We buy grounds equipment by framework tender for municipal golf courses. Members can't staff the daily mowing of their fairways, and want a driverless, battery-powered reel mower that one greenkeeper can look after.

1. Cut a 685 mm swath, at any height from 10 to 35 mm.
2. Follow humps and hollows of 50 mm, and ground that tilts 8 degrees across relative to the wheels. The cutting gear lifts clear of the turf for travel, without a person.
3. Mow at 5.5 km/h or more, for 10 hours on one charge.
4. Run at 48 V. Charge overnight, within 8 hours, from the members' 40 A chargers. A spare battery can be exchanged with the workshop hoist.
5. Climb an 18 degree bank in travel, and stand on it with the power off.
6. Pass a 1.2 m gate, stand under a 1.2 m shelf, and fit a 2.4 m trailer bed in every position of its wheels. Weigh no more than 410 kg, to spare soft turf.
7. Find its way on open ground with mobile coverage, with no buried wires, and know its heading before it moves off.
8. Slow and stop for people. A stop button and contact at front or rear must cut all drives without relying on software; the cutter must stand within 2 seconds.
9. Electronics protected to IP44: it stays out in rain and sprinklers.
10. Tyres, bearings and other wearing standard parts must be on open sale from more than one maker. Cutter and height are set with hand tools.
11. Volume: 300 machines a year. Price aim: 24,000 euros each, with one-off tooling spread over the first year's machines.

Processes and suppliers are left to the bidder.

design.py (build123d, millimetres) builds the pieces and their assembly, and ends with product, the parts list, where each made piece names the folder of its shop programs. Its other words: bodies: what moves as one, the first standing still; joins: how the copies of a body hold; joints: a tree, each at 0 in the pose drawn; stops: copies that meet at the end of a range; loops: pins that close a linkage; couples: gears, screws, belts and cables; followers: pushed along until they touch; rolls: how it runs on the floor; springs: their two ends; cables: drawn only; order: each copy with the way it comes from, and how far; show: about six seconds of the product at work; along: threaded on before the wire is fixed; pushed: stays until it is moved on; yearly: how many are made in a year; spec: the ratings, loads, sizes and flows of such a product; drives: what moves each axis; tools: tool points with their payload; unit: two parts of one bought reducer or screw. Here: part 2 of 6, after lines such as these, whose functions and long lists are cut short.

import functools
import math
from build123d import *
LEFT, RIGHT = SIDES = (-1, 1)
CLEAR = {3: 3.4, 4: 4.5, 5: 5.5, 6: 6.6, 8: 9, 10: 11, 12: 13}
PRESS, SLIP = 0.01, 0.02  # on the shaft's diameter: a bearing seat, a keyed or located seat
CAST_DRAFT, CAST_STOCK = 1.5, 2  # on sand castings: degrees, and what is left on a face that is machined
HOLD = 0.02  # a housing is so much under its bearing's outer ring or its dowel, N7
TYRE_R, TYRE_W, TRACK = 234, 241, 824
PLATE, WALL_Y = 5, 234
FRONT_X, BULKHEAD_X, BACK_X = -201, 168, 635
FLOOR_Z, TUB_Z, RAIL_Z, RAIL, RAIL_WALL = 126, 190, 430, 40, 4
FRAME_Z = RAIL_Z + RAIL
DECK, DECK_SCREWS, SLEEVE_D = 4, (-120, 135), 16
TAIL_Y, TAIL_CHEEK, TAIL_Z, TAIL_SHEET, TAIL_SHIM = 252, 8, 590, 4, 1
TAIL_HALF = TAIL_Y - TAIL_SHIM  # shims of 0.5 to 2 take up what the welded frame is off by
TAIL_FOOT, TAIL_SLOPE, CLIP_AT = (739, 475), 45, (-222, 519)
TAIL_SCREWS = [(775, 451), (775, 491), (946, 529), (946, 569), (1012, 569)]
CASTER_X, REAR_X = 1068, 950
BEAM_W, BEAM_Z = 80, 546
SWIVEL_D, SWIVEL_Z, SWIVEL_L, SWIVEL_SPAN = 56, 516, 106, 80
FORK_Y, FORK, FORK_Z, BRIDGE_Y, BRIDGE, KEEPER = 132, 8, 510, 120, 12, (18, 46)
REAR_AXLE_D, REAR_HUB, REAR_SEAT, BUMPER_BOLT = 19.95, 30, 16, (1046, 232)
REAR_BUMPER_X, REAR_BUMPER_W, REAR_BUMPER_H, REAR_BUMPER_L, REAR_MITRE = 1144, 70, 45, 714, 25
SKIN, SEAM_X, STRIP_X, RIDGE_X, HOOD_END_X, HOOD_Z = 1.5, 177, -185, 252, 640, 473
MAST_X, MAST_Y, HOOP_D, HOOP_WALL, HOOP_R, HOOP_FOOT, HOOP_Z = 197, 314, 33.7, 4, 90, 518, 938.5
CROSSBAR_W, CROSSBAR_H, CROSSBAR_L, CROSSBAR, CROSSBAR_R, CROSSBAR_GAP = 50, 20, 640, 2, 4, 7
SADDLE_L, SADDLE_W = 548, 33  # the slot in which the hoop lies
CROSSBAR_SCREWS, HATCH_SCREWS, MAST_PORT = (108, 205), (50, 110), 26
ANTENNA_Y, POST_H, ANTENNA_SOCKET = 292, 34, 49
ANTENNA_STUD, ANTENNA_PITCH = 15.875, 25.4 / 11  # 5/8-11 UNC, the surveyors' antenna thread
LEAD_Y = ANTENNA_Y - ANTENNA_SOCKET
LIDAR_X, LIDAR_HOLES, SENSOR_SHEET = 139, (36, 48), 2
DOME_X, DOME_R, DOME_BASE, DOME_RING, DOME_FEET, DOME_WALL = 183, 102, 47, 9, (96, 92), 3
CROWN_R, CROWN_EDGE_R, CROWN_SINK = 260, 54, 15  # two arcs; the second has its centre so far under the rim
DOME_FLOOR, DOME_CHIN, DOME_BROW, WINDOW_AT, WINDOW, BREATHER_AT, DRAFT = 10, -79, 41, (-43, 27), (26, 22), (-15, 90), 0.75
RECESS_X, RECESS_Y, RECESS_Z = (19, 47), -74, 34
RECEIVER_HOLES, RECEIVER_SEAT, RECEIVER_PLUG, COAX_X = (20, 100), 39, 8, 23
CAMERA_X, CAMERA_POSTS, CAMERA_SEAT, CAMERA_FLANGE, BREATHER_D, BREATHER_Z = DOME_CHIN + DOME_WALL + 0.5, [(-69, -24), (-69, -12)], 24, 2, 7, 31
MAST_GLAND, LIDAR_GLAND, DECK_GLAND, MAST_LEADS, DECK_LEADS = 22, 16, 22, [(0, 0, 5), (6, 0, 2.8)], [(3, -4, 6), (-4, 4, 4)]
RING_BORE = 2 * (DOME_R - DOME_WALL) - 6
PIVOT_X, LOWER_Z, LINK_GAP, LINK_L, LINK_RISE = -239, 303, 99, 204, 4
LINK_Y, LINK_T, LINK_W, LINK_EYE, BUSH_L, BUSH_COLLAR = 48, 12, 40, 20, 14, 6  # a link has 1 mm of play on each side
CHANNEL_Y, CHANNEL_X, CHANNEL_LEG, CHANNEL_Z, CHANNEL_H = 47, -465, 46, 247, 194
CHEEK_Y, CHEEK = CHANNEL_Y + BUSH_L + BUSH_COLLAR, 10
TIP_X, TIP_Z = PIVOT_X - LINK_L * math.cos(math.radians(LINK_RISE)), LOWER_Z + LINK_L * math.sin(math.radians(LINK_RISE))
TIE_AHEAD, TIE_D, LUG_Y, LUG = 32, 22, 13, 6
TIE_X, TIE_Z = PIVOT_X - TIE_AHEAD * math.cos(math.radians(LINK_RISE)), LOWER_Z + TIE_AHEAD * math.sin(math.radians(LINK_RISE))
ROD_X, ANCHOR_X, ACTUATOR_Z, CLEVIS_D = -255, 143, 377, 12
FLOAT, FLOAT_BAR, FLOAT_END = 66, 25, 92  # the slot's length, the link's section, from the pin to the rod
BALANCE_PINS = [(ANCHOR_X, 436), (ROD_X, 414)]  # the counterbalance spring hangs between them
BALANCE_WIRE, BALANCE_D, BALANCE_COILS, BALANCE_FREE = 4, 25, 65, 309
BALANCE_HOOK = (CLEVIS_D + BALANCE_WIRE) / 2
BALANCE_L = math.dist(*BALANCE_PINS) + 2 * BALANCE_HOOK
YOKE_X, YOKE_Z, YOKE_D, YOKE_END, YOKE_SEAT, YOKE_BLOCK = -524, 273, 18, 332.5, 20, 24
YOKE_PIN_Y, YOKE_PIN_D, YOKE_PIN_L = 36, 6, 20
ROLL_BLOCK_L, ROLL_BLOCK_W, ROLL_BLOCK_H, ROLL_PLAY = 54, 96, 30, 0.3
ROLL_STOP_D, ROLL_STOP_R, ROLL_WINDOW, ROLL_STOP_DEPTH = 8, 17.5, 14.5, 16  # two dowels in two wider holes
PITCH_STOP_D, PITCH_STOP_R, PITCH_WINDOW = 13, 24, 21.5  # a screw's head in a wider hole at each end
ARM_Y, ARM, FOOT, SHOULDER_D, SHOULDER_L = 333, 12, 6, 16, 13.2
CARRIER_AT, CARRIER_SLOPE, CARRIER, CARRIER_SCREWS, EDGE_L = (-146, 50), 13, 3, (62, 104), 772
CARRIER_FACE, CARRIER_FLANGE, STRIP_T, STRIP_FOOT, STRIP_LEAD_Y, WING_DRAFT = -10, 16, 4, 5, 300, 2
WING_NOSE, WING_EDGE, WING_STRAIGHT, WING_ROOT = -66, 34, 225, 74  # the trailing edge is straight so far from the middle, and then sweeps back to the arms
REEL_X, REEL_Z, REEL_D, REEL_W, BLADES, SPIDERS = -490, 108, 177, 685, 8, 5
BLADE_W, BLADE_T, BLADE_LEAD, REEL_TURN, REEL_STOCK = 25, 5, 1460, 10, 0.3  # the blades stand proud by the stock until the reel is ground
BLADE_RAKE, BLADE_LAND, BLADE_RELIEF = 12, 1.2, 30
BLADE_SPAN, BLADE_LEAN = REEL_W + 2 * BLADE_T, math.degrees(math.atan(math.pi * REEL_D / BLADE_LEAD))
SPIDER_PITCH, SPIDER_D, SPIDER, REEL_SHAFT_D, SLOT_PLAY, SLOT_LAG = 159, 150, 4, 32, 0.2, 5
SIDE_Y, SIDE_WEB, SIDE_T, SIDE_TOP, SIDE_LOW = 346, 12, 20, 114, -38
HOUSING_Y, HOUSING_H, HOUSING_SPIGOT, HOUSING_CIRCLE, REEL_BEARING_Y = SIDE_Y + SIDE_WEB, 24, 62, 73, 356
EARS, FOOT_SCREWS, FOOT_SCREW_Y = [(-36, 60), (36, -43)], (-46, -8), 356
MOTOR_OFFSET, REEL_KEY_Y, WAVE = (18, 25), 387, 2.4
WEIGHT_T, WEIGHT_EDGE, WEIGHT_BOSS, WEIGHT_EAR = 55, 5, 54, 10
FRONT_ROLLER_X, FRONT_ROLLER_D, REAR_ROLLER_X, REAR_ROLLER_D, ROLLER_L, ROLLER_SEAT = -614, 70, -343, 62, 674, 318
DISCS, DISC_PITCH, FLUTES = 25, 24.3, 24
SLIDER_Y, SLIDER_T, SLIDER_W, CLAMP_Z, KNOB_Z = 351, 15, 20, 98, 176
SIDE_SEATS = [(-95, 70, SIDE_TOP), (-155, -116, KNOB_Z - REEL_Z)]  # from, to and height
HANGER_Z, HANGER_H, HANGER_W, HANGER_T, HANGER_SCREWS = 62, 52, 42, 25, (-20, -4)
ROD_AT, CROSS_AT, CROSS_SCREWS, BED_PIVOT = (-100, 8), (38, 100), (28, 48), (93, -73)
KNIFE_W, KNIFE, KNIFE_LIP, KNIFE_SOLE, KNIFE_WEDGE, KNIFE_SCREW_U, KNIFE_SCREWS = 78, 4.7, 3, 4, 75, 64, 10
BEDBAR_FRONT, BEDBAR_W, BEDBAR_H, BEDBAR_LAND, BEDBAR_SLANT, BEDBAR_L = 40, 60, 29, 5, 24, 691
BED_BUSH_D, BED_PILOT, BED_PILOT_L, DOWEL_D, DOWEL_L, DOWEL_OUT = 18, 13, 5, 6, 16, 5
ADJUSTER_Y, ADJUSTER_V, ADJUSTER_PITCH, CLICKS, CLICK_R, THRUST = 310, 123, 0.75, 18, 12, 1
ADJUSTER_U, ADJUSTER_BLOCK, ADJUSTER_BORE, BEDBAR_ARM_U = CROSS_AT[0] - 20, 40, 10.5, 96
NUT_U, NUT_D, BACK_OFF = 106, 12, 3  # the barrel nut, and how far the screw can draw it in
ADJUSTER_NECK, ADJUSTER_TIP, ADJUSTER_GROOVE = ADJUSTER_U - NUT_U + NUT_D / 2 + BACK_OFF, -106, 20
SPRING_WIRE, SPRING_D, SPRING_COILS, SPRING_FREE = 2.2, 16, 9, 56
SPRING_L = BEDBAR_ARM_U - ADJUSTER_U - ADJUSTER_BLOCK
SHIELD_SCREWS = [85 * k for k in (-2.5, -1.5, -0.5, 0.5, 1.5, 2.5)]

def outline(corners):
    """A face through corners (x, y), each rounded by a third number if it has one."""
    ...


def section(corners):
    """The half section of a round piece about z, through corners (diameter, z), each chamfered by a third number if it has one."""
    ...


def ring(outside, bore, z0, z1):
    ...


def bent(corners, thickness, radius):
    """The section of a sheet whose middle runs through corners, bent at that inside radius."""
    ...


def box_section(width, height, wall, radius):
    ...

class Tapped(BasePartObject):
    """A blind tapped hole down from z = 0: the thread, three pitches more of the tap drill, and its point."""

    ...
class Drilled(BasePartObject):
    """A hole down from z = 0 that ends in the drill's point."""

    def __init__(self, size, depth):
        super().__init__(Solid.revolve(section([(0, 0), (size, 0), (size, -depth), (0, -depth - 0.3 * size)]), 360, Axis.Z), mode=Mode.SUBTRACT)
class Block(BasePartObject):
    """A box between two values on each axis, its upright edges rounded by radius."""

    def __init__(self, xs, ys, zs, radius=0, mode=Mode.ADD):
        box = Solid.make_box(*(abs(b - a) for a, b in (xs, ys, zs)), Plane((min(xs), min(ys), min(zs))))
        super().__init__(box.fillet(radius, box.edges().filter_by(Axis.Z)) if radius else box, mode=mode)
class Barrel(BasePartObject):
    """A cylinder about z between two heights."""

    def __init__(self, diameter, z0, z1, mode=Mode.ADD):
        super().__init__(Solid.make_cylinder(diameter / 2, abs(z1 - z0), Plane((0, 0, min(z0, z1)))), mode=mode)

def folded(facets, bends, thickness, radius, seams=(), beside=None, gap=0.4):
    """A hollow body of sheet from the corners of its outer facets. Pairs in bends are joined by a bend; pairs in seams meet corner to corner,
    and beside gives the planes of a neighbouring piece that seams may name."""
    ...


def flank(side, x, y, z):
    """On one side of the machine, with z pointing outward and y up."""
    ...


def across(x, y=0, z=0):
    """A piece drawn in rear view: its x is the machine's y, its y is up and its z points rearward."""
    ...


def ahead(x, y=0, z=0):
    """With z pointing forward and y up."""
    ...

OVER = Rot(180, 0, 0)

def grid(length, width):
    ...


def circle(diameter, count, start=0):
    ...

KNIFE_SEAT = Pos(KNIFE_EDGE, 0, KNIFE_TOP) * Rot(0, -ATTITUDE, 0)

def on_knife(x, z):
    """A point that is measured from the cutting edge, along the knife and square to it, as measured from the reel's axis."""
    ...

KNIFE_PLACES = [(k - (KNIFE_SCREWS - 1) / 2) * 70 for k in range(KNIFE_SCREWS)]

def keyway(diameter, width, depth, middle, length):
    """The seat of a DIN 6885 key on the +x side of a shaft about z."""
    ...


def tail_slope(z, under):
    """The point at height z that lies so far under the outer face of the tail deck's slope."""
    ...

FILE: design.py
def tail_clip():
    """Where the rear safety edge's lead is clipped under the slope: z points down out of the sheet, x to the right."""
    x, z = tail_slope(CLIP_AT[1], TAIL_SHEET)
    return Pos(x, CLIP_AT[0], z) * Rot(0, 180 - TAIL_SLOPE, 0) * Rot(0, 0, 90)


def make_tail_deck():
    middle = TAIL_Z - TAIL_SHEET / 2
    with BuildPart() as deck:
        with BuildSketch(Plane.XZ):
            add(bent([tail_slope(TAIL_FOOT[1] - 2, TAIL_SHEET / 2), tail_slope(middle, TAIL_SHEET / 2), (CASTER_X + BEAM_W / 2, middle)], TAIL_SHEET, 40))
        extrude(amount=TAIL_HALF, both=True)
        with Locations((CASTER_X, 0)):
            Hole(SWIVEL_D / 2 + 0.25)
        with Locations(*[(BUMPER_BOLT[0], side * BUMPER_BOLT[1]) for side in SIDES]):
            Hole(CLEAR[10] / 2)
        with Locations(tail_clip()):
            Barrel(CLEAR[6], -TAIL_SHEET, 0, Mode.SUBTRACT)
    return deck.part


def make_front_tail_lug():
    x, z = TAIL_SCREWS[1]
    with BuildPart() as lug:
        extrude(outline([(tail_slope(z - 11, TAIL_SHEET)[0], z - 17), (x + 18, z - 17, 3), (x + 18, z + 26), tail_slope(z + 26, TAIL_SHEET), tail_slope(z - 11, TAIL_SHEET)]), TAIL_CHEEK)
        with Locations((x, z)):
            Hole(8 / 2)
    return lug.part


def make_rear_tail_lug():
    """Runs on to the tail beam, so that the caster's load doesn't have to bend the deck."""
    (x, z), beam = TAIL_SCREWS[2], CASTER_X - BEAM_W / 2
    with BuildPart() as lug:
        extrude(outline([(x - 13, z - 12, 8), (x + 13, z - 12, 10), (beam, BEAM_Z + RAIL_WALL), (beam, TAIL_Z - TAIL_SHEET), (x - 13, TAIL_Z - TAIL_SHEET)]), TAIL_CHEEK)
        with Locations(*TAIL_SCREWS[2:]):
            Hole(8 / 2)
    return lug.part


def make_tail_beam():
    with BuildPart() as beam:
        extrude(Plane.YZ * box_section(BEAM_W, RAIL, RAIL_WALL, RAIL_WALL), TAIL_HALF, both=True)
        Hole(SWIVEL_D / 2 + 0.1)
        with Locations(*[(side * BUMPER_BOLT[1], CASTER_X - BUMPER_BOLT[0]) for side in SIDES]):
            Hole(CLEAR[10] / 2)
    return beam.part


def make_beam_sleeve():
    """Keeps a bumper bolt from crushing the beam."""
    with BuildPart() as sleeve:
        revolve(ring(SLEEVE_D, CLEAR[10], 0, RAIL - 2 * RAIL_WALL - 0.4), Axis.Z)
    return sleeve.part


def make_swivel_tube():
    seat = 47 - HOLD
    with BuildPart() as tube:
        revolve(section([(seat, 0, 0.5), (SWIVEL_D, 0, 1), (SWIVEL_D, SWIVEL_L, 0.5), (seat, SWIVEL_L, 0.5), (seat, SWIVEL_SPAN), (42, SWIVEL_SPAN), (42, 12), (seat, 12)]), Axis.Z)
    return tube.part


def make_swivel_cap():
    """Its O-ring, squeezed by a sixth, holds it in the tube and keeps the rain out."""
    spigot, groove = 46.8, 44.5
    with BuildPart() as cap:
        revolve(section([
            (36, -6), (spigot, -6, 0.5), (spigot, -4), (groove, -4), (groove, -2), (spigot, -2), (spigot, 0), (SWIVEL_D + 1, 0, 0.5), (SWIVEL_D + 1, 22, 2.5), (0, 22), (0, 12), (36, 12)]), Axis.Z)
    return cap.part


def make_stem_spacer():
    """Takes the end bolt's pull from one inner ring to the other, past the balls."""
    with BuildPart() as spacer:
        revolve(ring(30, 26, 12, SWIVEL_SPAN), Axis.Z)
    return spacer.part


def make_caster_stem():
    seat, under, top = 25 - SLIP, FORK_Z - FORK - SWIVEL_Z, SWIVEL_SPAN + 11.5
    with BuildPart() as stem:
        revolve(section([
            (0, under - BRIDGE - 6), (28, under - BRIDGE - 6, 1), (28, under), (40, under), (40, -2), (31, -2), (31, 0), (seat, 0), (seat, top, 1), (0, top)]), Axis.Z)
        with Locations((0, 0, top)):
            Tapped(10, 22)
    return stem.part


def make_left_fork_leg():
    """Its origin lies on the stem's axis, in the top face. The fork is welded of two legs and a bridge, as the brake can't close so deep a U."""
    leg, axle = FORK_Y + FORK / 2, (REAR_X - CASTER_X, TYRE_R - FORK_Z)
    with BuildPart() as fork:
        with BuildSketch(Plane.YZ):
            add(bent([(-leg, -320), (-leg, -FORK / 2), (-BRIDGE_Y + 50, -FORK / 2)], FORK, 10))
        extrude(amount=200, both=True)
        shape = outline([(-86, 1), (-86, -22, 20), (-174, -304, 24), (-78, -304, 24), (58, -76, 30), (58, 1)])
        extrude(Plane.XZ * shape, FORK_Y + 2 * FORK, both=True, mode=Mode.INTERSECT)
        for (dx, dz), size in (((0, 0), 20.2), (KEEPER, CLEAR[10])):
            with Locations(Pos(axle[0] + dx, 0, axle[1] + dz) * Rot(90, 0, 0)):
                Hole(size / 2)
    return fork.part


def make_right_fork_leg():
    with BuildPart() as fork:
        add(make_left_fork_leg())
        mirror(about=Plane.XZ, mode=Mode.REPLACE)
    return fork.part


def make_fork_bridge():
    with BuildPart() as bridge:
        Block((-78, 50), (-BRIDGE_Y, BRIDGE_Y), (-FORK - BRIDGE, -FORK), 3)
        Hole(28.3 / 2)
    return bridge.part


def make_axle_keeper():
    lean = math.degrees(math.atan2(KEEPER[1], KEEPER[0]))
    with BuildPart() as keeper:
        with BuildSketch():
            with Locations(Rot(0, 0, lean) * Pos(14, 0)):
                RectangleRounded(104, 36, 14)
        extrude(amount=PLATE)
        with Locations((0, 0), KEEPER):
            Hole(CLEAR[10] / 2)
    return keeper.part


def make_rear_axle():
    """Shorter than the fork is wide, so that its bolts clamp legs, spacers and inner rings."""
    end = FORK_Y + FORK - 1
    with BuildPart() as axle:
        revolve(section([(0, -end), (REAR_AXLE_D, -end, 1), (REAR_AXLE_D, end, 1), (0, end)]), Axis.Z)
        with Locations(Pos(0, 0, end), Pos(0, 0, -end) * OVER):
            Tapped(10, 19)
    return axle.part


def make_axle_spacer():
    with BuildPart() as spacer:
        revolve(ring(26.9, 20.5, REAR_HUB, FORK_Y), Axis.Z)
    return spacer.part


def make_hub_spacer():
    """Takes the axle bolts' pull from one inner ring to the other, past the balls."""
    with BuildPart() as spacer:
        revolve(ring(26.9, 20.5, -REAR_SEAT, REAR_SEAT), Axis.Z)
    return spacer.part


def make_rear_bumper():
    reach, slant = REAR_BUMPER_L / 2, REAR_BUMPER_W * math.tan(math.radians(REAR_MITRE))
    with BuildPart() as tube:
        extrude(Plane.YZ * box_section(REAR_BUMPER_W, REAR_BUMPER_H, 3, 3), reach + slant, both=True)
        plan = outline([(-reach + slant, -REAR_BUMPER_W), (reach - slant, -REAR_BUMPER_W), (reach + slant, REAR_BUMPER_W), (-reach - slant, REAR_BUMPER_W)])
        extrude(plan, REAR_BUMPER_H, both=True, mode=Mode.INTERSECT)
    return tube.part


def make_bumper_stay():
    with BuildPart() as stay:
        Block((-18, REAR_BUMPER_X + 26 - BUMPER_BOLT[0]), (-19, 19), (0, TAIL_CHEEK), 5)
        Hole(CLEAR[10] / 2)
    return stay.part


# ---------------------------------------------------------------- mast

def make_hoop():
    top = HOOP_Z - HOOP_FOOT
    with BuildPart() as hoop:
        with BuildLine(Plane.YZ):
            FilletPolyline((-MAST_Y, 0), (-MAST_Y, top), (MAST_Y, top), (MAST_Y, 0), radius=HOOP_R)
        with BuildSketch():
            with Locations((0, -MAST_Y)):
                Circle(HOOP_D / 2)
                Circle(HOOP_D / 2 - HOOP_WALL, mode=Mode.SUBTRACT)
        sweep()
        for side in SIDES:
            for y, size, way in (*((y, 6, 1) for y in CROSSBAR_SCREWS), (MAST_PORT, 16, 1), *((y, 4, -1) for y in HATCH_SCREWS)):
                with Locations((0, side * y, top)):
                    Barrel(size, 0, way * HOOP_D, Mode.SUBTRACT)
    return hoop.part


def make_hoop_boss():
    with BuildPart() as boss:
        Barrel(12, 0, CROSSBAR_GAP)
        Hole(6 / 2)
    return boss.part


def make_hoop_plate():
    with BuildPart() as plate:
        Block((-22, 22), (-125, 125), (-SENSOR_SHEET, 0), 8)
        with Locations(*[(0, side * y) for side in SIDES for y in HATCH_SCREWS]):
            Hole(CLEAR[4] / 2)
    return plate.part


def make_crossbar():
    """A box tube, slotted below so that it sits down over the hoop; its origin lies in its top face."""
    with BuildPart() as bar:
        with BuildSketch(Plane.XZ):
            with Locations((0, -CROSSBAR_H / 2)):
                add(box_section(CROSSBAR_W, CROSSBAR_H, CROSSBAR, CROSSBAR_R))
        extrude(amount=CROSSBAR_L / 2, both=True)
        with BuildSketch(Plane.XY.offset(-CROSSBAR_H)):
            SlotOverall(SADDLE_L, SADDLE_W, rotation=90)
        extrude(amount=CROSSBAR, mode=Mode.SUBTRACT)
        for y, size in (*((y, CLEAR[6]) for y in CROSSBAR_SCREWS), (MAST_PORT, 20), (LEAD_Y, 14)):
            with Locations((0, -y), (0, y)):
                Hole(size / 2, CROSSBAR)
    return bar.part


def make_antenna_post():
    with BuildPart() as post:
        revolve(section([(0, 0), (34, 0), (34, POST_H, 1), (12.5, POST_H), (12.5, POST_H + 4), (ANTENNA_STUD, POST_H + 4, 1), (ANTENNA_STUD, POST_H + 18, 1.5), (0, POST_H + 18)]), Axis.Z)
    return post.part


def make_sensor_bracket():
    """Its origin lies on the crossbar, under the dome's middle."""
    half, front, back, bar = 58, LIDAR_X - 27 - DOME_X, 56, MAST_X - CROSSBAR_W / 2 - DOME_X - 0.5
    top = SENSOR_SHEET
    with BuildPart() as bracket:
        add(folded({
            "top": [(front, -half, top), (back, -half, top), (back, half, top), (front, half, top)],
            **{hand: [(front + 10, y, top), (bar, y, top), (bar, y, -CROSSBAR_H), (front + 10, y, -10)] for hand, y in (("left", -half), ("right", half))},
        }, [("top", "left"), ("top", "right")], SENSOR_SHEET, SENSOR_SHEET))
        for places, size in (([Pos(LIDAR_X - DOME_X, 0) * hole for hole in grid(*LIDAR_HOLES)], CLEAR[3]), (grid(*DOME_FEET), CLEAR[4]),
                             ([(MAST_X - DOME_X, side * MAST_PORT) for side in SIDES], 20), ([(LIDAR_X - DOME_X, 0)], 12)):
            with Locations(*places):
                Hole(size / 2)
    return bracket.part


def dome_bowl(wall):
    """The dome's lower shell as a solid, so far inside its outer face: a bowl with a flat chin under a brow, and a recess low on the left rear."""
    floor, radius, bilge = DOME_FLOOR + wall, DOME_R - wall, DOME_BASE - DOME_FLOOR
    with BuildPart() as bowl:
        with BuildSketch(Plane.XZ):
            with BuildLine():
                Polyline((radius, DOME_BASE), (0, DOME_BASE), (0, floor), (DOME_R - bilge, floor))
                RadiusArc((DOME_R - bilge, floor), (radius, DOME_BASE), wall - bilge)
            make_face()
        revolve(axis=Axis.Z)
        for x, foot, head, corner in ((DOME_CHIN - 2, 55.5, 61.5, 7), (-35, 74, 84, 24)):  # the chin's cheeks flare into the bowl
            cheek = [(foot - wall, floor + 1, corner - wall), (head - 0.8 * wall, DOME_BROW - 0.5 + wall)]
            with BuildSketch(Plane.YZ.offset(x)):
                add(outline([*cheek, *[(-y, *rest) for y, *rest in cheek[::-1]]]))
        loft()
        with Locations(Pos(DOME_CHIN + wall, 0, DOME_BROW + wall) * Rot(0, -DRAFT, 0)):
            Block((-40, 0), (-DOME_R, DOME_R), (-DOME_BASE, 0), mode=Mode.SUBTRACT)
        with BuildPart(mode=Mode.SUBTRACT) as recess:
            with BuildSketch():
                front, rear, inner, outer = RECESS_X[0] - wall, RECESS_X[1] + wall, RECESS_Y + wall, -2 * DOME_R
                add(outline([(front, inner), (front, outer), (rear, outer), (rear, inner)]))
            extrude(amount=RECESS_Z + wall, taper=2 * DRAFT)
            fillet(recess.edges().group_by(Axis.Z)[1:][0] + recess.edges().group_by(Axis.Z)[-1], 3 + wall)
    return bowl.part


def drafted(diameter, z, *heights):
    """Corners of a moulded wall that has this diameter at z and narrows from there."""
    return [(diameter - 2 * abs(height - z) * math.tan(math.radians(DRAFT)), height) for height in heights]


def dome_wells():
    """The dome's feet and the receiver's posts are cored out from below."""
    with BuildPart() as wells:
        for holes, size, top in ((DOME_FEET, 8, DOME_BASE - DOME_WALL), (RECEIVER_HOLES, 4.5, RECEIVER_SEAT - 12)):
            with Locations(*grid(*holes)):
                add(Solid.revolve(section([(0, 0), *drafted(size, 0, 0, top), (0, top)]), 360, Axis.Z))
    return wells.part


def window_way():
    """The window's seat and opening, seen from the front."""
    with BuildPart() as way:
        with Locations(ahead(DOME_CHIN, *WINDOW_AT)):
            Block(*[(-size / 2 - 0.2, size / 2 + 0.2) for size in WINDOW], (-1.5, 60), 3.2)
            Block(*[(-size / 2 + 3, size / 2 - 3) for size in WINDOW], (-DOME_WALL - 1, 0), 2)
    return way.part


def make_dome_base():
    inner_floor, shoulder = DOME_FLOOR + 1.5, RECEIVER_SEAT - 9.5
    round_about = lambda *corners: Solid.revolve(section([(0, corners[0][1]), *corners, (0, corners[-1][1])]), 360, Axis.Z)
    with BuildPart() as breathers:  # a boss behind each of the two holes
        with Locations(*[(BREATHER_AT[0], side * BREATHER_AT[1]) for side in SIDES]):
            add(round_about(*drafted(9, 0, 0, BREATHER_Z)))
        add(dome_bowl(DOME_WALL / 2), mode=Mode.INTERSECT)
    with BuildPart() as base:
        add(dome_bowl(0))
        add(dome_bowl(DOME_WALL), mode=Mode.SUBTRACT)
        with Locations(*grid(*DOME_FEET)):
            add(round_about(*drafted(13, inner_floor, 0, inner_floor, DOME_BASE)))
            Hole(CLEAR[4] / 2)
        with Locations(*grid(*RECEIVER_HOLES)):
            add(round_about(*drafted(9, inner_floor, inner_floor, shoulder), *drafted(6.5, shoulder, shoulder, RECEIVER_SEAT)))
            add(round_about(*drafted(2.4, RECEIVER_SEAT, shoulder - 3, RECEIVER_SEAT)), mode=Mode.SUBTRACT)
        with Locations(*CAMERA_POSTS):
            add(round_about(*drafted(6.5, inner_floor, inner_floor + 1, CAMERA_SEAT)))
            add(round_about(*drafted(2.4, CAMERA_SEAT, inner_floor + 2, CAMERA_SEAT)), mode=Mode.SUBTRACT)
        add(dome_wells(), mode=Mode.SUBTRACT)
        with BuildSketch(Plane.XY.offset(inner_floor)):  # cooling ribs under the chin
            with Locations(*[(-65, 5 * k) for k in range(-7, 8)]):
                Rectangle(22, 1.9)
        extrude(amount=4 - inner_floor, taper=DRAFT)
        add(breathers.part)
        with Locations(*[(BREATHER_AT[0], side * BREATHER_AT[1]) for side in SIDES]):
            Hole(4 / 2)
        for x, y, size in (*((MAST_X - DOME_X, side * MAST_PORT, MAST_GLAND) for side in SIDES), (LIDAR_X - DOME_X, 0, LIDAR_GLAND)):
            with Locations((x, y)):
                Barrel(size, 0, 16, Mode.SUBTRACT)
        add(window_way(), mode=Mode.SUBTRACT)
    return base.part


def make_dome_window():
    with BuildPart() as window:
        Block(*[(-size / 2, size / 2) for size in WINDOW], (-1.5, 0), 3)
    return window.part


def make_light_ring():
    """Lit by an LED strip on its inside. Its 6 mm wall is tight against spray, and both its faces take liquid gasket."""
    outside, lip = 2 * DOME_R + 1, RING_BORE + 4
    with BuildPart() as light:
        revolve(section([(lip - 4, -2), (lip, -2, 0.5), (lip, 0), (outside, 0, 0.5), (outside, DOME_RING, 0.5), (lip, DOME_RING), (lip, DOME_RING + 2, 0.5), (lip - 4, DOME_RING + 2)]), Axis.Z)
    return light.part


def dome_crown(wall):
    """The dome's cap as a solid, so far inside its outer face: a shallow crown that rolls over at its edge."""
    reach, apart = DOME_R + 0.5 - math.sqrt(CROWN_EDGE_R ** 2 - CROWN_SINK ** 2), CROWN_R - CROWN_EDGE_R
    lean = math.asin(reach / apart)
    with BuildPart() as crown:
        with BuildSketch(Plane.XZ):
            with BuildLine():
                top = CenterArc((0, -CROWN_SINK - apart * math.cos(lean)), CROWN_R - wall, 90, -math.degrees(lean))
                edge = CenterArc((reach, -CROWN_SINK), CROWN_EDGE_R - wall, 0, 90 - math.degrees(lean))
                Polyline(top @ 0, (0, -CROWN_SINK), edge @ 0)
            make_face()
            Rectangle(DOME_R, DOME_R, align=(Align.MIN, Align.MIN), mode=Mode.INTERSECT)
        revolve(axis=Axis.Z)
    return crown.part


def make_dome_cap():
    top, floor, seat = 38, 34.5, 8.5 - DOME_RING
    boss = section([(5, -DOME_RING), *drafted(10, top, -DOME_RING, top), (0, top), (0, floor), *drafted(4.6, seat, floor, seat), (5, seat)])
    with BuildPart() as cap:
        with Locations(*grid(*DOME_FEET)):  # bosses for the inserts
            add(Solid.revolve(boss, 360, Axis.Z))
        add(dome_crown(-DOME_RING) - dome_crown(DOME_WALL / 2), mode=Mode.SUBTRACT)
        add(dome_crown(0) - dome_crown(DOME_WALL))
    return cap.part


# ---------------------------------------------------------------- lift and yoke

def make_lift_cheek():
    with BuildPart() as cheek:
        extrude(outline([(FRONT_X, 205), (FRONT_X, FRAME_Z - 2), (-228, FRAME_Z - 2, 4), (-258, 424, 25), (-258, 240, 20), (-232, 205, 4)]), CHEEK)
        for x, z, size in ((PIVOT_X, LOWER_Z, 12.1), (PIVOT_X, LOWER_Z + LINK_GAP, 12.1), (PIVOT_X, 366, 5.5), (PIVOT_X, 275, 5.5), (-232, 250, 14)):
            with Locations((x, z)):
                Hole(size / 2)
    return cheek.part


def make_upper_link():
    with BuildPart() as link:
        with BuildSketch():
            SlotCenterPoint((-LINK_L / 2, 0), (0, 0), LINK_W)
        extrude(amount=LINK_T)
        with Locations((0, 0), (-LINK_L, 0)):
            Hole(LINK_EYE / 2)
    return link.part


def make_lower_link():
    with BuildPart() as link:
        add(make_upper_link())
        with Locations((-TIE_AHEAD, 0)):
            Hole(TIE_D / 2 + 0.15)
    return link.part


def make_link_tie():
    with BuildPart() as tie:
        Barrel(TIE_D, -LINK_Y - LINK_T, LINK_Y + LINK_T)
    return tie.part


def make_lift_lever():
    x, z, hook = ROD_X - TIE_X, ACTUATOR_Z - TIE_Z, BALANCE_PINS[1][1] - TIE_Z
    with BuildPart() as lever:
        extrude(outline([(-19, -19, 17), (19, -19, 17), (19, 25, 60), (x + 15, z, 60), (x + 13, hook + 13, 12), (x - 13, hook + 13, 12), (x - 15, z, 60), (-19, 22, 60)]), LUG)
        Hole(TIE_D / 2 + 0.15)
        with Locations((x, z), (x, hook)):
            Hole(CLEVIS_D / 2 + 0.1)
    return lever.part


def make_balance_spring():
    """Pulls on the levers with 455 N, which puts 250 N of the mowing unit's weight on the driven wheels."""
    with BuildPart() as spring:
        revolve(ring(BALANCE_D, BALANCE_D - 2 * BALANCE_WIRE, 0, BALANCE_L), Axis.Z)
        with Locations(*[flank(LEFT, 0, 0, z) for z in (BALANCE_HOOK, BALANCE_L - BALANCE_HOOK)]):  # the eyes of its hooks
            Hole(CLEVIS_D / 2)
    return spring.part


def make_float_link():
    """Screwed onto the actuator's rod. The front end of its slot lifts; with the rod run out the lever's pin slides in it,
    and the unit follows the ground from 70 mm below level to 105 above. Its origin lies on the pin."""
    half = FLOAT_BAR / 2
    with BuildPart() as link:
        Block((-14, FLOAT_END), (-half, half), (-half, half))
        with BuildSketch():
            SlotCenterPoint((FLOAT / 2, 0), (0, 0), CLEVIS_D + 0.1)
        extrude(amount=half, both=True, mode=Mode.SUBTRACT)
        with Locations(Rot(0, 90, 0)):
            Barrel(12, FLOAT, FLOAT_END, Mode.SUBTRACT)
    return link.part


def make_actuator_lug():
    wall, hook = BULKHEAD_X - ANCHOR_X, BALANCE_PINS[0][1] - ACTUATOR_Z
    with BuildPart() as lug:
        extrude(outline([(-15, -15, 14), (wall, -24), (wall, hook + 20), (-15, hook + 15, 14)]), LUG)
        with Locations((0, 0), (0, hook)):
            Hole(CLEVIS_D / 2 + 0.1)
    return lug.part


def make_clevis_pin():
    half, shank = LUG_Y + LUG + 0.2, CLEVIS_D - 0.05
    with BuildPart() as pin:
        revolve(section([(0, -half - 4), (shank, -half - 4, 1), (shank, -half - 1.15), (9, -half - 1.15), (9, -half), (shank, -half), (shank, half), (18, half), (18, half + 3, 0.5), (0, half + 3)]), Axis.Z)
    return pin.part


def make_link_bush():
    eye = LINK_EYE - 0.06
    with BuildPart() as bush:
        revolve(section([(12.1, 0), (eye, 0, 0.5), (eye, BUSH_L), (28, BUSH_L), (28, BUSH_L + BUSH_COLLAR, 1), (12.1, BUSH_L + BUSH_COLLAR)]), Axis.Z)
    return bush.part


def make_lift_channel():
    leg = CHANNEL_Y - PLATE / 2
    with BuildPart() as channel:
        extrude(bent([(CHANNEL_LEG, -leg), (PLATE / 2, -leg), (PLATE / 2, leg), (CHANNEL_LEG, leg)], PLATE, PLATE), CHANNEL_H, dir=(0, 0, 1))
        with Locations(*[Pos(TIP_X - CHANNEL_X, 0, TIP_Z + dz - CHANNEL_Z) * Rot(90, 0, 0) for dz in (0, LINK_GAP)]):
            Hole(12.1 / 2)
        with Locations(Pos(0, 0, YOKE_Z - CHANNEL_Z) * Rot(0, 90, 0)):
            Hole(20.2 / 2)
    return channel.part


def make_roll_pin():
    """Its z runs forward from the channel's face."""
    collar = CHANNEL_X - YOKE_X - ROLL_BLOCK_L / 2 - ROLL_PLAY
    end = collar + ROLL_BLOCK_L + 2 * ROLL_PLAY
    with BuildPart() as pin:
        revolve(section([(0, -10), (20, -10, 1), (20, 0), (52, 0), (52, collar, 0.5), (19.95, collar), (19.95, end, 1), (0, end)]), Axis.Z)
        with Locations((0, 0, end)):
            Tapped(10, 22)
        with Locations(*[(side * ROLL_STOP_R, 0, collar) for side in SIDES]):  # limit the roll
            Drilled(ROLL_WINDOW, 9)
    return pin.part


def make_roll_block():
    x, y = ROLL_BLOCK_L / 2, ROLL_BLOCK_W / 2
    quarter = [(x, 24, 2), (15, 24, 7), (15, y, 2)]
    half = [*quarter, *[(-u, v, r) for u, v, r in quarter[::-1]]]
    with BuildPart() as block:
        extrude(outline([*half, *[(u, -v, r) for u, v, r in half[::-1]]]), ROLL_BLOCK_H / 2, both=True)
        with Locations(Rot(0, 90, 0)):
            Hole(23 / 2)
        with Locations(*[flank(side, 0, y, 0) for side in SIDES]):
            Drilled(YOKE_D - 2 * HOLD, y - YOKE_SEAT)
        with Locations(*[across(0, side * YOKE_PIN_Y) for side in SIDES]):
            Barrel(YOKE_PIN_D - HOLD, 0, x, Mode.SUBTRACT)
        with Locations(*[across(x, side * ROLL_STOP_R) for side in SIDES]):
            Drilled(ROLL_STOP_D - HOLD, ROLL_STOP_DEPTH)
        Barrel(6, 0, ROLL_BLOCK_H, Mode.SUBTRACT)
    return block.part

def make_yoke_bar():
    """Quenched and tempered bar, pressed into the roll block and pinned, so that no weld lies where it bends most."""
    with BuildPart() as bar:
        revolve(section([(0, YOKE_SEAT), (YOKE_D, YOKE_SEAT, 1), (YOKE_D, YOKE_END, 0.5), (0, YOKE_END)]), Axis.Z)
        with Locations((0, 0, YOKE_END)):
            Tapped(10, 21)
        with Locations(Pos(0, 0, YOKE_PIN_Y) * Rot(0, 90, 0)):  # on the neutral axis
            Hole((YOKE_PIN_D - HOLD) / 2)
    return bar.part


def make_pitch_stop():
    half, low = YOKE_BLOCK / 2, -PITCH_STOP_R - 15
    with BuildPart() as stop:
        extrude(outline([(-half, half + 2, 1), (-17, low, 14), (17, low, 14), (half + 2, half + 2, 1)]), 10)
        Hole(YOKE_D / 2 + 0.1)
        with Locations((0, -PITCH_STOP_R)):  # limits the pitch
            Hole(PITCH_WINDOW / 2)
    return stop.part


def make_shoulder_bush():
    """Its bolt is tightened to 30 N m, which puts 155 MPa on its end."""
    neck = SHOULDER_D - 0.05
    with BuildPart() as bush:
        revolve(section([(10.1, 0), (neck, 0, 0.5), (neck, SHOULDER_L), (24, SHOULDER_L), (24, SHOULDER_L + 5, 0.5), (10.1, SHOULDER_L + 5)]), Axis.Z)
    return bush.part


def make_bedbar_bush():
    """Its pilot sits in a reamed seat of the bedbar, so the knife's gap doesn't hang on the bolt's clamp."""
    neck, pilot = BED_BUSH_D - 0.04, BED_PILOT - PRESS
    with BuildPart() as bush:
        revolve(section([(10.1, -BED_PILOT_L), (pilot, -BED_PILOT_L, 0.4), (pilot, 0), (neck, 0, 0.3), (neck, SHOULDER_L), (22, SHOULDER_L), (22, SHOULDER_L + 5, 0.5), (10.1, SHOULDER_L + 5)]), Axis.Z)
    return bush.part


def make_yoke_arm():
    """Its origin lies on the pitch axis."""
    edge = Pos(*CARRIER_AT) * Rot(0, 0, -CARRIER_SLOPE)
    at = lambda x, y=0: tuple((edge * Pos(x, y)).position)[:2]
    foot = REEL_Z + SIDE_TOP + FOOT - YOKE_Z
    with BuildPart() as arm:
        extrude(outline([(17, foot), (17, 14, 4), at(122), at(0), (*at(0, -12), 3), (-107, 26, 60), (-56, 4, 80), (-14, -25, 30), (-14, foot)]), ARM)
        Hole(SHOULDER_D / 2)
        with Locations((0, -PITCH_STOP_R)):
            Hole(8 / 2)
        with Locations(*[edge * Pos(x, 0, ARM / 2) * Rot(-90, 0, 0) for x in CARRIER_SCREWS]):
            Tapped(6, 11)
    return arm.part


def make_arm_foot():
    middle = sum(FOOT_SCREWS) / 2
    with BuildPart() as foot:
        Block((-46, 46), (ARM_Y - FOOT_SCREW_Y - 5, 10), (0, FOOT), 3)
        with Locations(*[(u - middle, 0) for u in FOOT_SCREWS]):
            Hole(CLEAR[8] / 2)
    return foot.part


def make_bumper_carrier():
    """Lies on the wing and follows its trailing edge; two tabs run back along the arms."""
    end, outside, tab, middle = EDGE_L / 2 - 6, ARM_Y + ARM + 2, CARRIER_SCREWS[1] + 10, CARRIER / 2
    with BuildPart() as carrier:
        with BuildSketch(Plane.XZ):
            add(bent([(CARRIER_FACE + middle, CARRIER_FLANGE), (CARRIER_FACE + middle, middle), (tab + 5, middle)], CARRIER, CARRIER))
        extrude(amount=end, both=True)
        with BuildSketch():
            with BuildLine():
                root = TangentArc((WING_EDGE - 2, WING_STRAIGHT), (WING_ROOT - 4, ARM_Y - 2), tangent=(0, 1))
                Polyline(root @ 0, (WING_EDGE - 2, 0), (CARRIER_FACE - 1, 0), (CARRIER_FACE - 1, end), (2, end), (12, outside), (tab, outside), (tab, ARM_Y - 2), root @ 1)
            make_face()
            mirror(about=Plane.XZ)
        extrude(amount=2 * CARRIER_FLANGE, both=True, mode=Mode.INTERSECT)
        with Locations(*[(x, side * (ARM_Y + ARM / 2)) for side in SIDES for x in CARRIER_SCREWS]):
            Hole(CLEAR[6] / 2)
        Block((CARRIER_FACE - 1, 0), (STRIP_LEAD_Y - 4, STRIP_LEAD_Y + 4), (8, 2 * CARRIER_FLANGE), mode=Mode.SUBTRACT)  # for the switch strip's lead
    return carrier.part


def make_bumper_wing():
    """One piece of self-skinning foam, smooth from its nose to its trailing edge. A push on it closes the switch strip that lies behind the nose."""
    nose, seat, slope = (WING_NOSE, 0), CARRIER_FACE - STRIP_T, math.tan(math.radians(WING_DRAFT))
    with BuildPart() as wing:
        for z, taper in ((-24, 27), (-3, 0), (0, 0), (24, 0)):  # its plan at four heights; the trailing edge thins to 3 mm
            inset = abs(z) * slope
            end, cheek, back = EDGE_L / 2 - inset, YOKE_END - inset, inset + taper
            with BuildSketch(Plane.XY.offset(z)):
                with BuildLine():
                    root = TangentArc((WING_EDGE - back, WING_STRAIGHT), (WING_ROOT - back, cheek), tangent=(0, 1))
                    Polyline(root @ 1, (-1 - inset, cheek), (-1 - inset, ARM_Y + ARM), (CARRIER_FACE + 2 - inset, end), (WING_NOSE - 5, end), (WING_NOSE - 5, 0), (WING_EDGE - back, 0), root @ 0)
                make_face()
                mirror(about=Plane.XZ)
        loft(ruled=True)
        with BuildSketch(Plane.XZ):
            with BuildLine():
                brow, chin = TangentArc(nose, (-54, 15.5), tangent=(slope, 1)), TangentArc(nose, (-59, -7.5), tangent=(slope, -1))
                top, belly = TangentArc(brow @ 1, (seat - 0.4, CARRIER_FLANGE), tangent=brow % 1), TangentArc(chin @ 1, (WING_ROOT + 5, -20), tangent=chin % 1)
                Polyline(top @ 1, (seat, STRIP_FOOT), (CARRIER_FACE - 0.5, STRIP_FOOT), (CARRIER_FACE - 0.3, 0), (WING_ROOT + 5, 0), belly @ 1)
            make_face()
        extrude(amount=EDGE_L, both=True, mode=Mode.INTERSECT)
    return wing.part


# ---------------------------------------------------------------- cutting unit

def side_plate_casting(web):
    """The left side plate as it is cast: a web so thick, on which the guide, two bosses and the keel stand."""
    guide, back, top, crown, low = FRONT_ROLLER_X - REEL_X, REAR_ROLLER_X - REEL_X + HANGER_W / 2, KNOB_Z - REEL_Z + CAST_STOCK, SIDE_TOP + CAST_STOCK, SIDE_LOW
    keel = [(guide - 20, low, 2), (-73, low, 10), (47, -82, 10), (106, -89, 12)]
    shape = outline([*keel, (114, -62, 10), (122, -30, 9), (back, -30, 3), (back, 12, 8), (92, 80, 30), (61, crown, 8), (-84, crown, 6), (guide + 17, top, 9), (guide - 20, top, 2)])
    with BuildSketch() as raised:
        add(outline([(-200, 130), (-200, -100), (72, -100), (72, -77, 3), (48, -75, 16), (-72, low + 7, 16), (guide + 16.5, low + 7, 6), (guide + 16.5, 130)]))
        with Locations(*[(u, SIDE_TOP) for u in FOOT_SCREWS]):
            SlotOverall(57, 17, rotation=90)
        add(shape, mode=Mode.INTERSECT)
    with BuildPart() as casting:
        extrude(shape, web, taper=CAST_DRAFT)
        extrude(raised.sketch, SIDE_T, taper=CAST_DRAFT)
    return casting.part


def make_left_side_plate():
    """Its origin lies on the reel's axis, in the inner face."""
    guide, hanger, top, half, low = FRONT_ROLLER_X - REEL_X, REAR_ROLLER_X - REEL_X, KNOB_Z - REEL_Z, SLIDER_W / 2 + 0.25, SIDE_LOW
    with BuildPart() as plate:
        add(side_plate_casting(SIDE_WEB))
        for start, end, height in SIDE_SEATS:  # milled seats for the arm's foot and the height knob
            Block((start - 8, end + 8), (height, height + 16.1), (0, SIDE_T), 8, Mode.SUBTRACT)
        Block((guide - half, guide + half), (low - 10, top - 12), (SLIDER_Y - SIDE_Y, SIDE_T), 3.2, Mode.SUBTRACT)
        Block((guide - 4.2, guide + 4.2), (top - 13, top + 1), (SLIDER_Y + SLIDER_T / 2 - 4.2 - SIDE_Y, SIDE_T), mode=Mode.SUBTRACT)
        holes = [((0, 0), HOUSING_SPIGOT), ((guide, CLAMP_Z - REEL_Z), 8.2), (ROD_AT, CLEAR[6]), (BED_PIVOT, BED_BUSH_D), *[(ear, 8) for ear in EARS],
                 *[((u, CROSS_AT[1]), CLEAR[8]) for u in CROSS_SCREWS], *[((hanger, v), 8) for v in HANGER_SCREWS], *[(bolt, 6) for bolt in circle(HOUSING_CIRCLE, 3, 60)]]
        for place, size in holes:
            with Locations(place):
                Hole(size / 2)
        with Locations(*[Pos(u, SIDE_TOP, FOOT_SCREW_Y - SIDE_Y) * Rot(-90, 0, 0) for u in FOOT_SCREWS]):
            Tapped(8, 16)
        with Locations(Pos(*CROSS_AT) * OVER):
            Drilled(DOWEL_D + SLIP, DOWEL_OUT + 2)
    return plate.part


def make_right_side_plate():
    with BuildPart() as plate:
        add(make_left_side_plate())
        mirror(about=Plane.YZ, mode=Mode.REPLACE)
    return plate.part


def make_cross_bar():
    """Its ends are faced square and to length: they and their dowels set the side plates."""
    with BuildPart() as bar:
        Block((-20, 20), (-SIDE_Y, SIDE_Y), (-10, 10))
        with Locations(*[flank(side, u - CROSS_AT[0], SIDE_Y, 0) for side in SIDES for u in CROSS_SCREWS]):
            Tapped(8, 15)
        with Locations(*[flank(side, 0, SIDE_Y, 0) for side in SIDES]):
            Drilled(DOWEL_D - HOLD, DOWEL_L - DOWEL_OUT + 2)
        with Locations(*[place for y in SHIELD_SCREWS for place in (ahead(-20, y, 4), across(20, y, 0))]):
            Tapped(5, 10)
        with Locations(*[(10, side * ADJUSTER_Y + dy) for side in SIDES for dy in (-11, 11)]):
            Hole(5 / 2)
    return bar.part


def make_shield():
    """Its origin lies on the reel's axis."""
    half, lip, back, top = SIDE_Y - 1, -60, CROSS_AT[0] - 20 - SKIN, 103
    with BuildPart() as shield:
        with BuildSketch(Plane.XZ):
            add(bent([(lip, top - 17), (lip, top - 1), (back + SKIN / 2, top - 9), (back + SKIN / 2, top + 11)], SKIN, SKIN))
        extrude(amount=half, both=True)
        for side in SIDES:
            Block((back - 4, back + 5), (side * 256, side * half), (0, 130), mode=Mode.SUBTRACT)
        with Locations(*[across(back, y, CROSS_AT[1] + 4) for y in SHIELD_SCREWS]):
            Barrel(CLEAR[5], -1, 3, Mode.SUBTRACT)
    return shield.part


def make_rear_shield():
    """Closes the reel's back from the cross bar to the bedbar, and leads the clippings over the reel and out at the front. Its origin lies on the reel's axis."""
    face, back = CROSS_AT[0] + 20 + SKIN / 2, REEL_D / 2 + 3 + SKIN / 2
    with BuildPart() as shield:
        with BuildSketch(Plane.XZ):
            add(bent([(face, CROSS_AT[1] + 9), (face, 75), (back, 31), (back, -20), (79, -49)], SKIN, SKIN))
        extrude(amount=SIDE_Y - 1, both=True)
        with Locations(*[across(face, y, CROSS_AT[1]) for y in SHIELD_SCREWS]):
            Barrel(CLEAR[5], -SKIN, SKIN, Mode.SUBTRACT)
    return shield.part


def make_front_rod():
    with BuildPart() as rod:
        Barrel(12, -SIDE_Y, SIDE_Y)
        with Locations(Pos(0, 0, SIDE_Y), Pos(0, 0, -SIDE_Y) * OVER):
            Tapped(6, 15)
    return rod.part


def make_reel_shaft():
    seat, end, stub = 25 + PRESS, REEL_BEARING_Y + 15, REEL_KEY_Y + 14
    with BuildPart() as shaft:
        revolve(section([
            (0, -end), (seat, -end, 1), (seat, -REEL_BEARING_Y), (REEL_SHAFT_D, -REEL_BEARING_Y, 0.5), (REEL_SHAFT_D, REEL_BEARING_Y, 0.5), (seat, REEL_BEARING_Y),
            (seat, end, 1), (20 - SLIP, end), (20 - SLIP, stub, 1), (0, stub)]), Axis.Z)
        add(keyway(20, 6, 3.5, REEL_KEY_Y, 22), mode=Mode.SUBTRACT)
    return shaft.part


def make_spider():
    """The welding fixture holds the blades by their lands, about the bearing seats; the slots lean as the blades do, and their roots clear the burr."""
    def wall(depth, way):
        """The slot's wall, so far down the blade's leading (1) or trailing face (-1)."""
        spot = (on_edge(0) * Rot(0, 0, BLADE_RAKE) * Pos(-depth, way * (BLADE_T / 2 + SLOT_PLAY) - BLADE_T / 2)).position
        return tuple(spot.rotate(Axis.Z, 360 * (spot.Z + way * SPIDER / 2) / BLADE_LEAD))[:2]

    with BuildPart() as spider:
        with BuildSketch():
            Circle(SPIDER_D / 2)
            with PolarLocations(0, BLADES):
                add(outline([wall(BLADE_W + 0.8, -1), wall(10, -1), wall(10, 1), wall(BLADE_W + 0.8, 1)]), mode=Mode.SUBTRACT)
            with PolarLocations(SPIDER_D / 2 + 5, BLADES, 180 / BLADES - SLOT_LAG):
                Circle(18, mode=Mode.SUBTRACT)
            with PolarLocations(48, BLADES, -2 * SLOT_LAG):
                Circle(3.5, mode=Mode.SUBTRACT)
        extrude(amount=SPIDER / 2, both=True)
        Hole(REEL_SHAFT_D / 2 + 0.1)
    return spider.part


def on_edge(z):
    """On a blade's cutting edge, which crosses +x at z = 0: x points away from the reel's axis, z along the edge, y ahead."""
    return Rot(0, 0, -360 * z / BLADE_LEAD) * Pos(REEL_D / 2, 0, z) * Rot(BLADE_LEAN, 0, 0)


def make_blade():
    """A 25 x 5 strip on a left-hand helix, swept forward. Behind its cutting edge lies a narrow land on the reel's circle, and behind that the relief."""
    rake = math.radians(BLADE_RAKE)
    heel = Vector(-BLADE_LAND * math.sin(rake), -BLADE_LAND * math.cos(rake))
    back = heel.X - (BLADE_T + heel.Y) * math.tan(math.radians(BLADE_RELIEF + BLADE_RAKE))
    start = Pos(0, 0, -BLADE_SPAN / 2) * Rot(0, 0, 180 * BLADE_SPAN / BLADE_LEAD)
    with BuildPart() as blade:
        path = Edge.make_helix(BLADE_LEAD, BLADE_SPAN, REEL_D / 2, lefthand=True).moved(start)
        with BuildSketch(Plane(on_edge(-BLADE_SPAN / 2) * Rot(0, 0, BLADE_RAKE))):
            Polygon((0, 0), (-BLADE_W, 0), (-BLADE_W, -BLADE_T), (back, -BLADE_T), (heel.X, heel.Y), align=None)
        sweep(path=path, is_frenet=True)
        Barrel(REEL_D + 20, -REEL_W / 2, REEL_W / 2, Mode.INTERSECT)  # both ends are trimmed parallel to the side plates
    return blade.part


def make_bearing_housing():
    """The bearing slides in it against a wave spring, which takes up what the frame's width is off by."""
    seat, lip = 52 + SLIP, REEL_BEARING_Y + 15 + WAVE - HOUSING_Y
    with BuildPart() as housing:
        revolve(section([(seat, -10, 0.5), (HOUSING_SPIGOT - 2 * SLIP, -10, 0.5), (HOUSING_SPIGOT - 2 * SLIP, 0), (88, 0, 0.5), (88, HOUSING_H, 1.5), (44, HOUSING_H, 0.5), (44, lip), (seat, lip)]), Axis.Z)
        with Locations(*[Pos(0, 0, HOUSING_H) * bolt for bolt in circle(HOUSING_CIRCLE, 3, 60)]):
            CounterBoreHole(CLEAR[6] / 2, 11 / 2, 10)
    return housing.part


def make_ear_spacer():
    with BuildPart() as spacer:
        revolve(section([(CLEAR[8], 0), (15, 0, 0.5), (15, HOUSING_H, 0.5), (CLEAR[8], HOUSING_H)]), Axis.Z)
    return spacer.part


def make_counterweight():
    """Offsets the reel motor's weight about the roll pin. Its x points forward."""
    with BuildPart() as weight:
        with BuildSketch():
            add(outline([(58, -38, 9), (65, 34, 16), (27, 46, 12), (6, 69, 18), (-69, 66, 34), (-69, -18, 28), (-15, -38, 60)]))
        extrude(amount=WEIGHT_T, taper=CAST_DRAFT)
        fillet(weight.edges().group_by(Axis.Z)[-1], WEIGHT_EDGE)
        with BuildSketch(Plane.XY.offset(WEIGHT_T)):
            Circle(WEIGHT_BOSS / 2)
        extrude(amount=5, taper=10)
        fillet(weight.edges(Select.LAST).filter_by(GeomType.CIRCLE), 2)
        with BuildSketch():
            for (u, v), root in ((EARS[0], (-2, 56)), (EARS[0], (34, 28)), (EARS[1], (-28, -24))):
                SlotCenterPoint((Vector(-u, v) + Vector(root)) / 2, (-u, v), 26)
        extrude(amount=WEIGHT_EAR, taper=CAST_DRAFT)
        with Locations(*[(-u, v) for u, v in EARS]):
            Hole(CLEAR[8] / 2)
    return weight.part


def make_bedbar():
    """Its origin lies in the middle of the cutting edge. Both ends are milled, and so is the knife's seat once the arms are welded on."""
    front, back = BEDBAR_FRONT, BEDBAR_FRONT + BEDBAR_W
    pivot = (KNIFE_SEAT.inverse() * Pos(BED_PIVOT[0], 0, BED_PIVOT[1])).position
    with BuildPart() as bar:
        shape = outline([(front, 0), (back, 0), (back, BEDBAR_H), (front + BEDBAR_SLANT, BEDBAR_H), (front, BEDBAR_LAND)])
        extrude(Plane.XZ * shape, BEDBAR_L / 2, both=True)
        with Locations(*[flank(side, pivot.X, BEDBAR_L / 2, pivot.Z) for side in SIDES]):
            Tapped(10, 25)
            Drilled(BED_PILOT, BED_PILOT_L + 1.5)
        with Locations(*[Pos(KNIFE_SCREW_U, y) * OVER for y in KNIFE_PLACES]):
            Tapped(6, 13)
    return bar.part


def make_bedknife():
    """Its origin lies in the middle of the cutting edge. Top, front and sole are ground; the sole thins it to a lip, which clears the turf by 4 mm at the lowest cut."""
    face, sole = math.tan(math.radians(KNIFE_WEDGE)), math.tan(math.radians(KNIFE_SOLE))
    lip = KNIFE_LIP / (face - sole)
    with BuildPart() as knife:
        extrude(Plane.XZ * outline([(0, 0), (lip, -lip * face), ((KNIFE - KNIFE_LIP) / sole, -KNIFE), (KNIFE_W, -KNIFE), (KNIFE_W, 0)]), REEL_W / 2, both=True)
        with Locations(*[Pos(KNIFE_SCREW_U, y, -KNIFE) * OVER for y in KNIFE_PLACES]):
            CounterSinkHole(CLEAR[6] / 2, 13.5 / 2, counter_sink_angle=90)
    return knife.part


def make_bedbar_arm():
    top = ADJUSTER_V + 13
    with BuildPart() as arm:
        extrude(outline([on_knife(73, BEDBAR_H), on_knife(94, BEDBAR_H), (118, 0, 40), (116, top, 4), (BEDBAR_ARM_U, top, 4), (BEDBAR_ARM_U, -25, 40)]), SLIDER_T)
        with Locations((NUT_U, ADJUSTER_V)):
            Hole(NUT_D / 2)
        with Locations(Pos(0, ADJUSTER_V, SLIDER_T / 2) * Rot(0, 90, 0)):
            Hole(ADJUSTER_BORE / 2, 130)
    return arm.part


def make_adjuster_nut():
    """Turns in the arm, so that the screw stays straight as the knife follows a worn reel."""
    with BuildPart() as nut:
        revolve(section([(0, -SLIDER_T / 2), (NUT_D - 0.06, -SLIDER_T / 2, 0.5), (NUT_D - 0.06, SLIDER_T / 2, 0.5), (0, SLIDER_T / 2)]), Axis.Z)
        with Locations(Rot(0, 90, 0)):
            Hole(8 / 2)
    return nut.part


def make_knife_spring():
    """Presses on the arm with 175 N, which takes the play out of screw and nut."""
    with BuildPart() as spring:
        revolve(ring(SPRING_D, SPRING_D - 2 * SPRING_WIRE, 0, SPRING_L), Axis.Z)
    return spring.part


def make_adjuster_block():
    """Its origin lies on the adjuster's axis, in the front face."""
    low = CROSS_AT[1] + 10 - ADJUSTER_V
    with BuildPart() as block:
        Block((0, ADJUSTER_BLOCK), (-17.5, 17.5), (low, low + 25))
        with Locations(ahead(0)):
            Hole(ADJUSTER_BORE / 2)
            with Locations((CLICK_R, 0)):
                Tapped(5, 14)
        with Locations((30, -11), (30, 11)):
            Hole(CLEAR[5] / 2)
        with Locations((ADJUSTER_GROOVE, 0)):  # for the screw that keeps the adjuster in
            Barrel(4, 0, low + 25, Mode.SUBTRACT)
    return block.part


def make_knife_adjuster():
    """Click wheel and screw in one, M8 x 0.75: a click moves the knife's edge 0.02 mm. It turns on a thrust washer, by hand or with a 13 mm spanner. Its z points forward."""
    near, far = 2.2 - ADJUSTER_GROOVE, -2.2 - ADJUSTER_GROOVE
    with BuildPart() as screw:
        revolve(section([
            (0, ADJUSTER_TIP), (8, ADJUSTER_TIP, 0.8), (8, ADJUSTER_NECK - 2.5), (6.8, ADJUSTER_NECK - 2.5), (6.8, ADJUSTER_NECK), (10, ADJUSTER_NECK, 0.3),
            (10, far), (7.4, far), (7.4, near), (10, near), (10, THRUST), (34, THRUST, 0.5), (34, THRUST + 6, 0.5), (0, THRUST + 6)]), Axis.Z)
        Hexagon(HEXAGON[8], THRUST + 6, THRUST + 15)
        with Locations(*circle(2 * CLICK_R, CLICKS)):
            Hole(2.5 / 2)
    return screw.part


def roller_bore():
    """The inside of a roller's half section, from its +z end: a bearing seat at each end."""
    end = [(35 - HOLD, ROLLER_L / 2, 1), (35 - HOLD, ROLLER_SEAT), (30, ROLLER_SEAT)]
    return [*end, *[(c[0], -c[1], *c[2:]) for c in end[::-1]]]


def make_front_roller():
    with BuildPart() as roller:
        revolve(section([(FRONT_ROLLER_D, -ROLLER_L / 2, 2), (FRONT_ROLLER_D, ROLLER_L / 2, 2), *roller_bore()]), Axis.Z)
        half = DISC_PITCH / 2
        groove = section([(FRONT_ROLLER_D, 2 - half), (40, 5 - half), (40, half - 5), (FRONT_ROLLER_D, half - 2)])
        revolve([Pos(0, 0, (k - DISCS / 2) * DISC_PITCH) * groove for k in range(DISCS + 1)][1:-1], Axis.Z, mode=Mode.SUBTRACT)
        end = (DISCS / 2 - 0.5) * DISC_PITCH
        revolve([section([(FRONT_ROLLER_D, s * (end + 2)), (56, s * (end + 4)), (56, s * (end + 14)), (FRONT_ROLLER_D, s * (end + 16))]) for s in SIDES], Axis.Z, mode=Mode.SUBTRACT)
    return roller.part


def make_rear_roller():
    with BuildPart() as roller:
        with BuildSketch():
            Circle(REAR_ROLLER_D / 2)
            with PolarLocations(REAR_ROLLER_D / 2 + 0.5, FLUTES, 180 / FLUTES):
                Circle(2.5, mode=Mode.SUBTRACT)
        extrude(amount=ROLLER_L / 2, both=True)
        revolve(section([(0, -ROLLER_L / 2), (0, ROLLER_L / 2), (37, ROLLER_L / 2), (35, ROLLER_L / 2 - 1), *roller_bore()[1:-1], (35, 1 - ROLLER_L / 2), (37, -ROLLER_L / 2)]), Axis.Z, mode=Mode.SUBTRACT)
    return roller.part


def roller_shaft(end):
    half = [(18, ROLLER_SEAT, 0.5), (15 - SLIP, ROLLER_SEAT), (15 - SLIP, end, 1), (0, end)]
    with BuildPart() as shaft:
        revolve(section([*[(c[0], -c[1], *c[2:]) for c in half[::-1]], *half]), Axis.Z)
    return shaft.part


def make_front_roller_shaft():
    return roller_shaft(SLIDER_Y + SLIDER_T)


def make_rear_roller_shaft():
    return roller_shaft(HOUSING_Y + HANGER_T)


def roller_spacer(end):
    """Keeps a bearing in the roller, should its seat work loose."""
    with BuildPart() as spacer:
        revolve(ring(20, 16, ROLLER_SEAT + 11, end - 0.5), Axis.Z)
    return spacer.part


def make_front_roller_spacer():
    return roller_spacer(SLIDER_Y)


def make_rear_roller_spacer():
    return roller_spacer(HOUSING_Y)
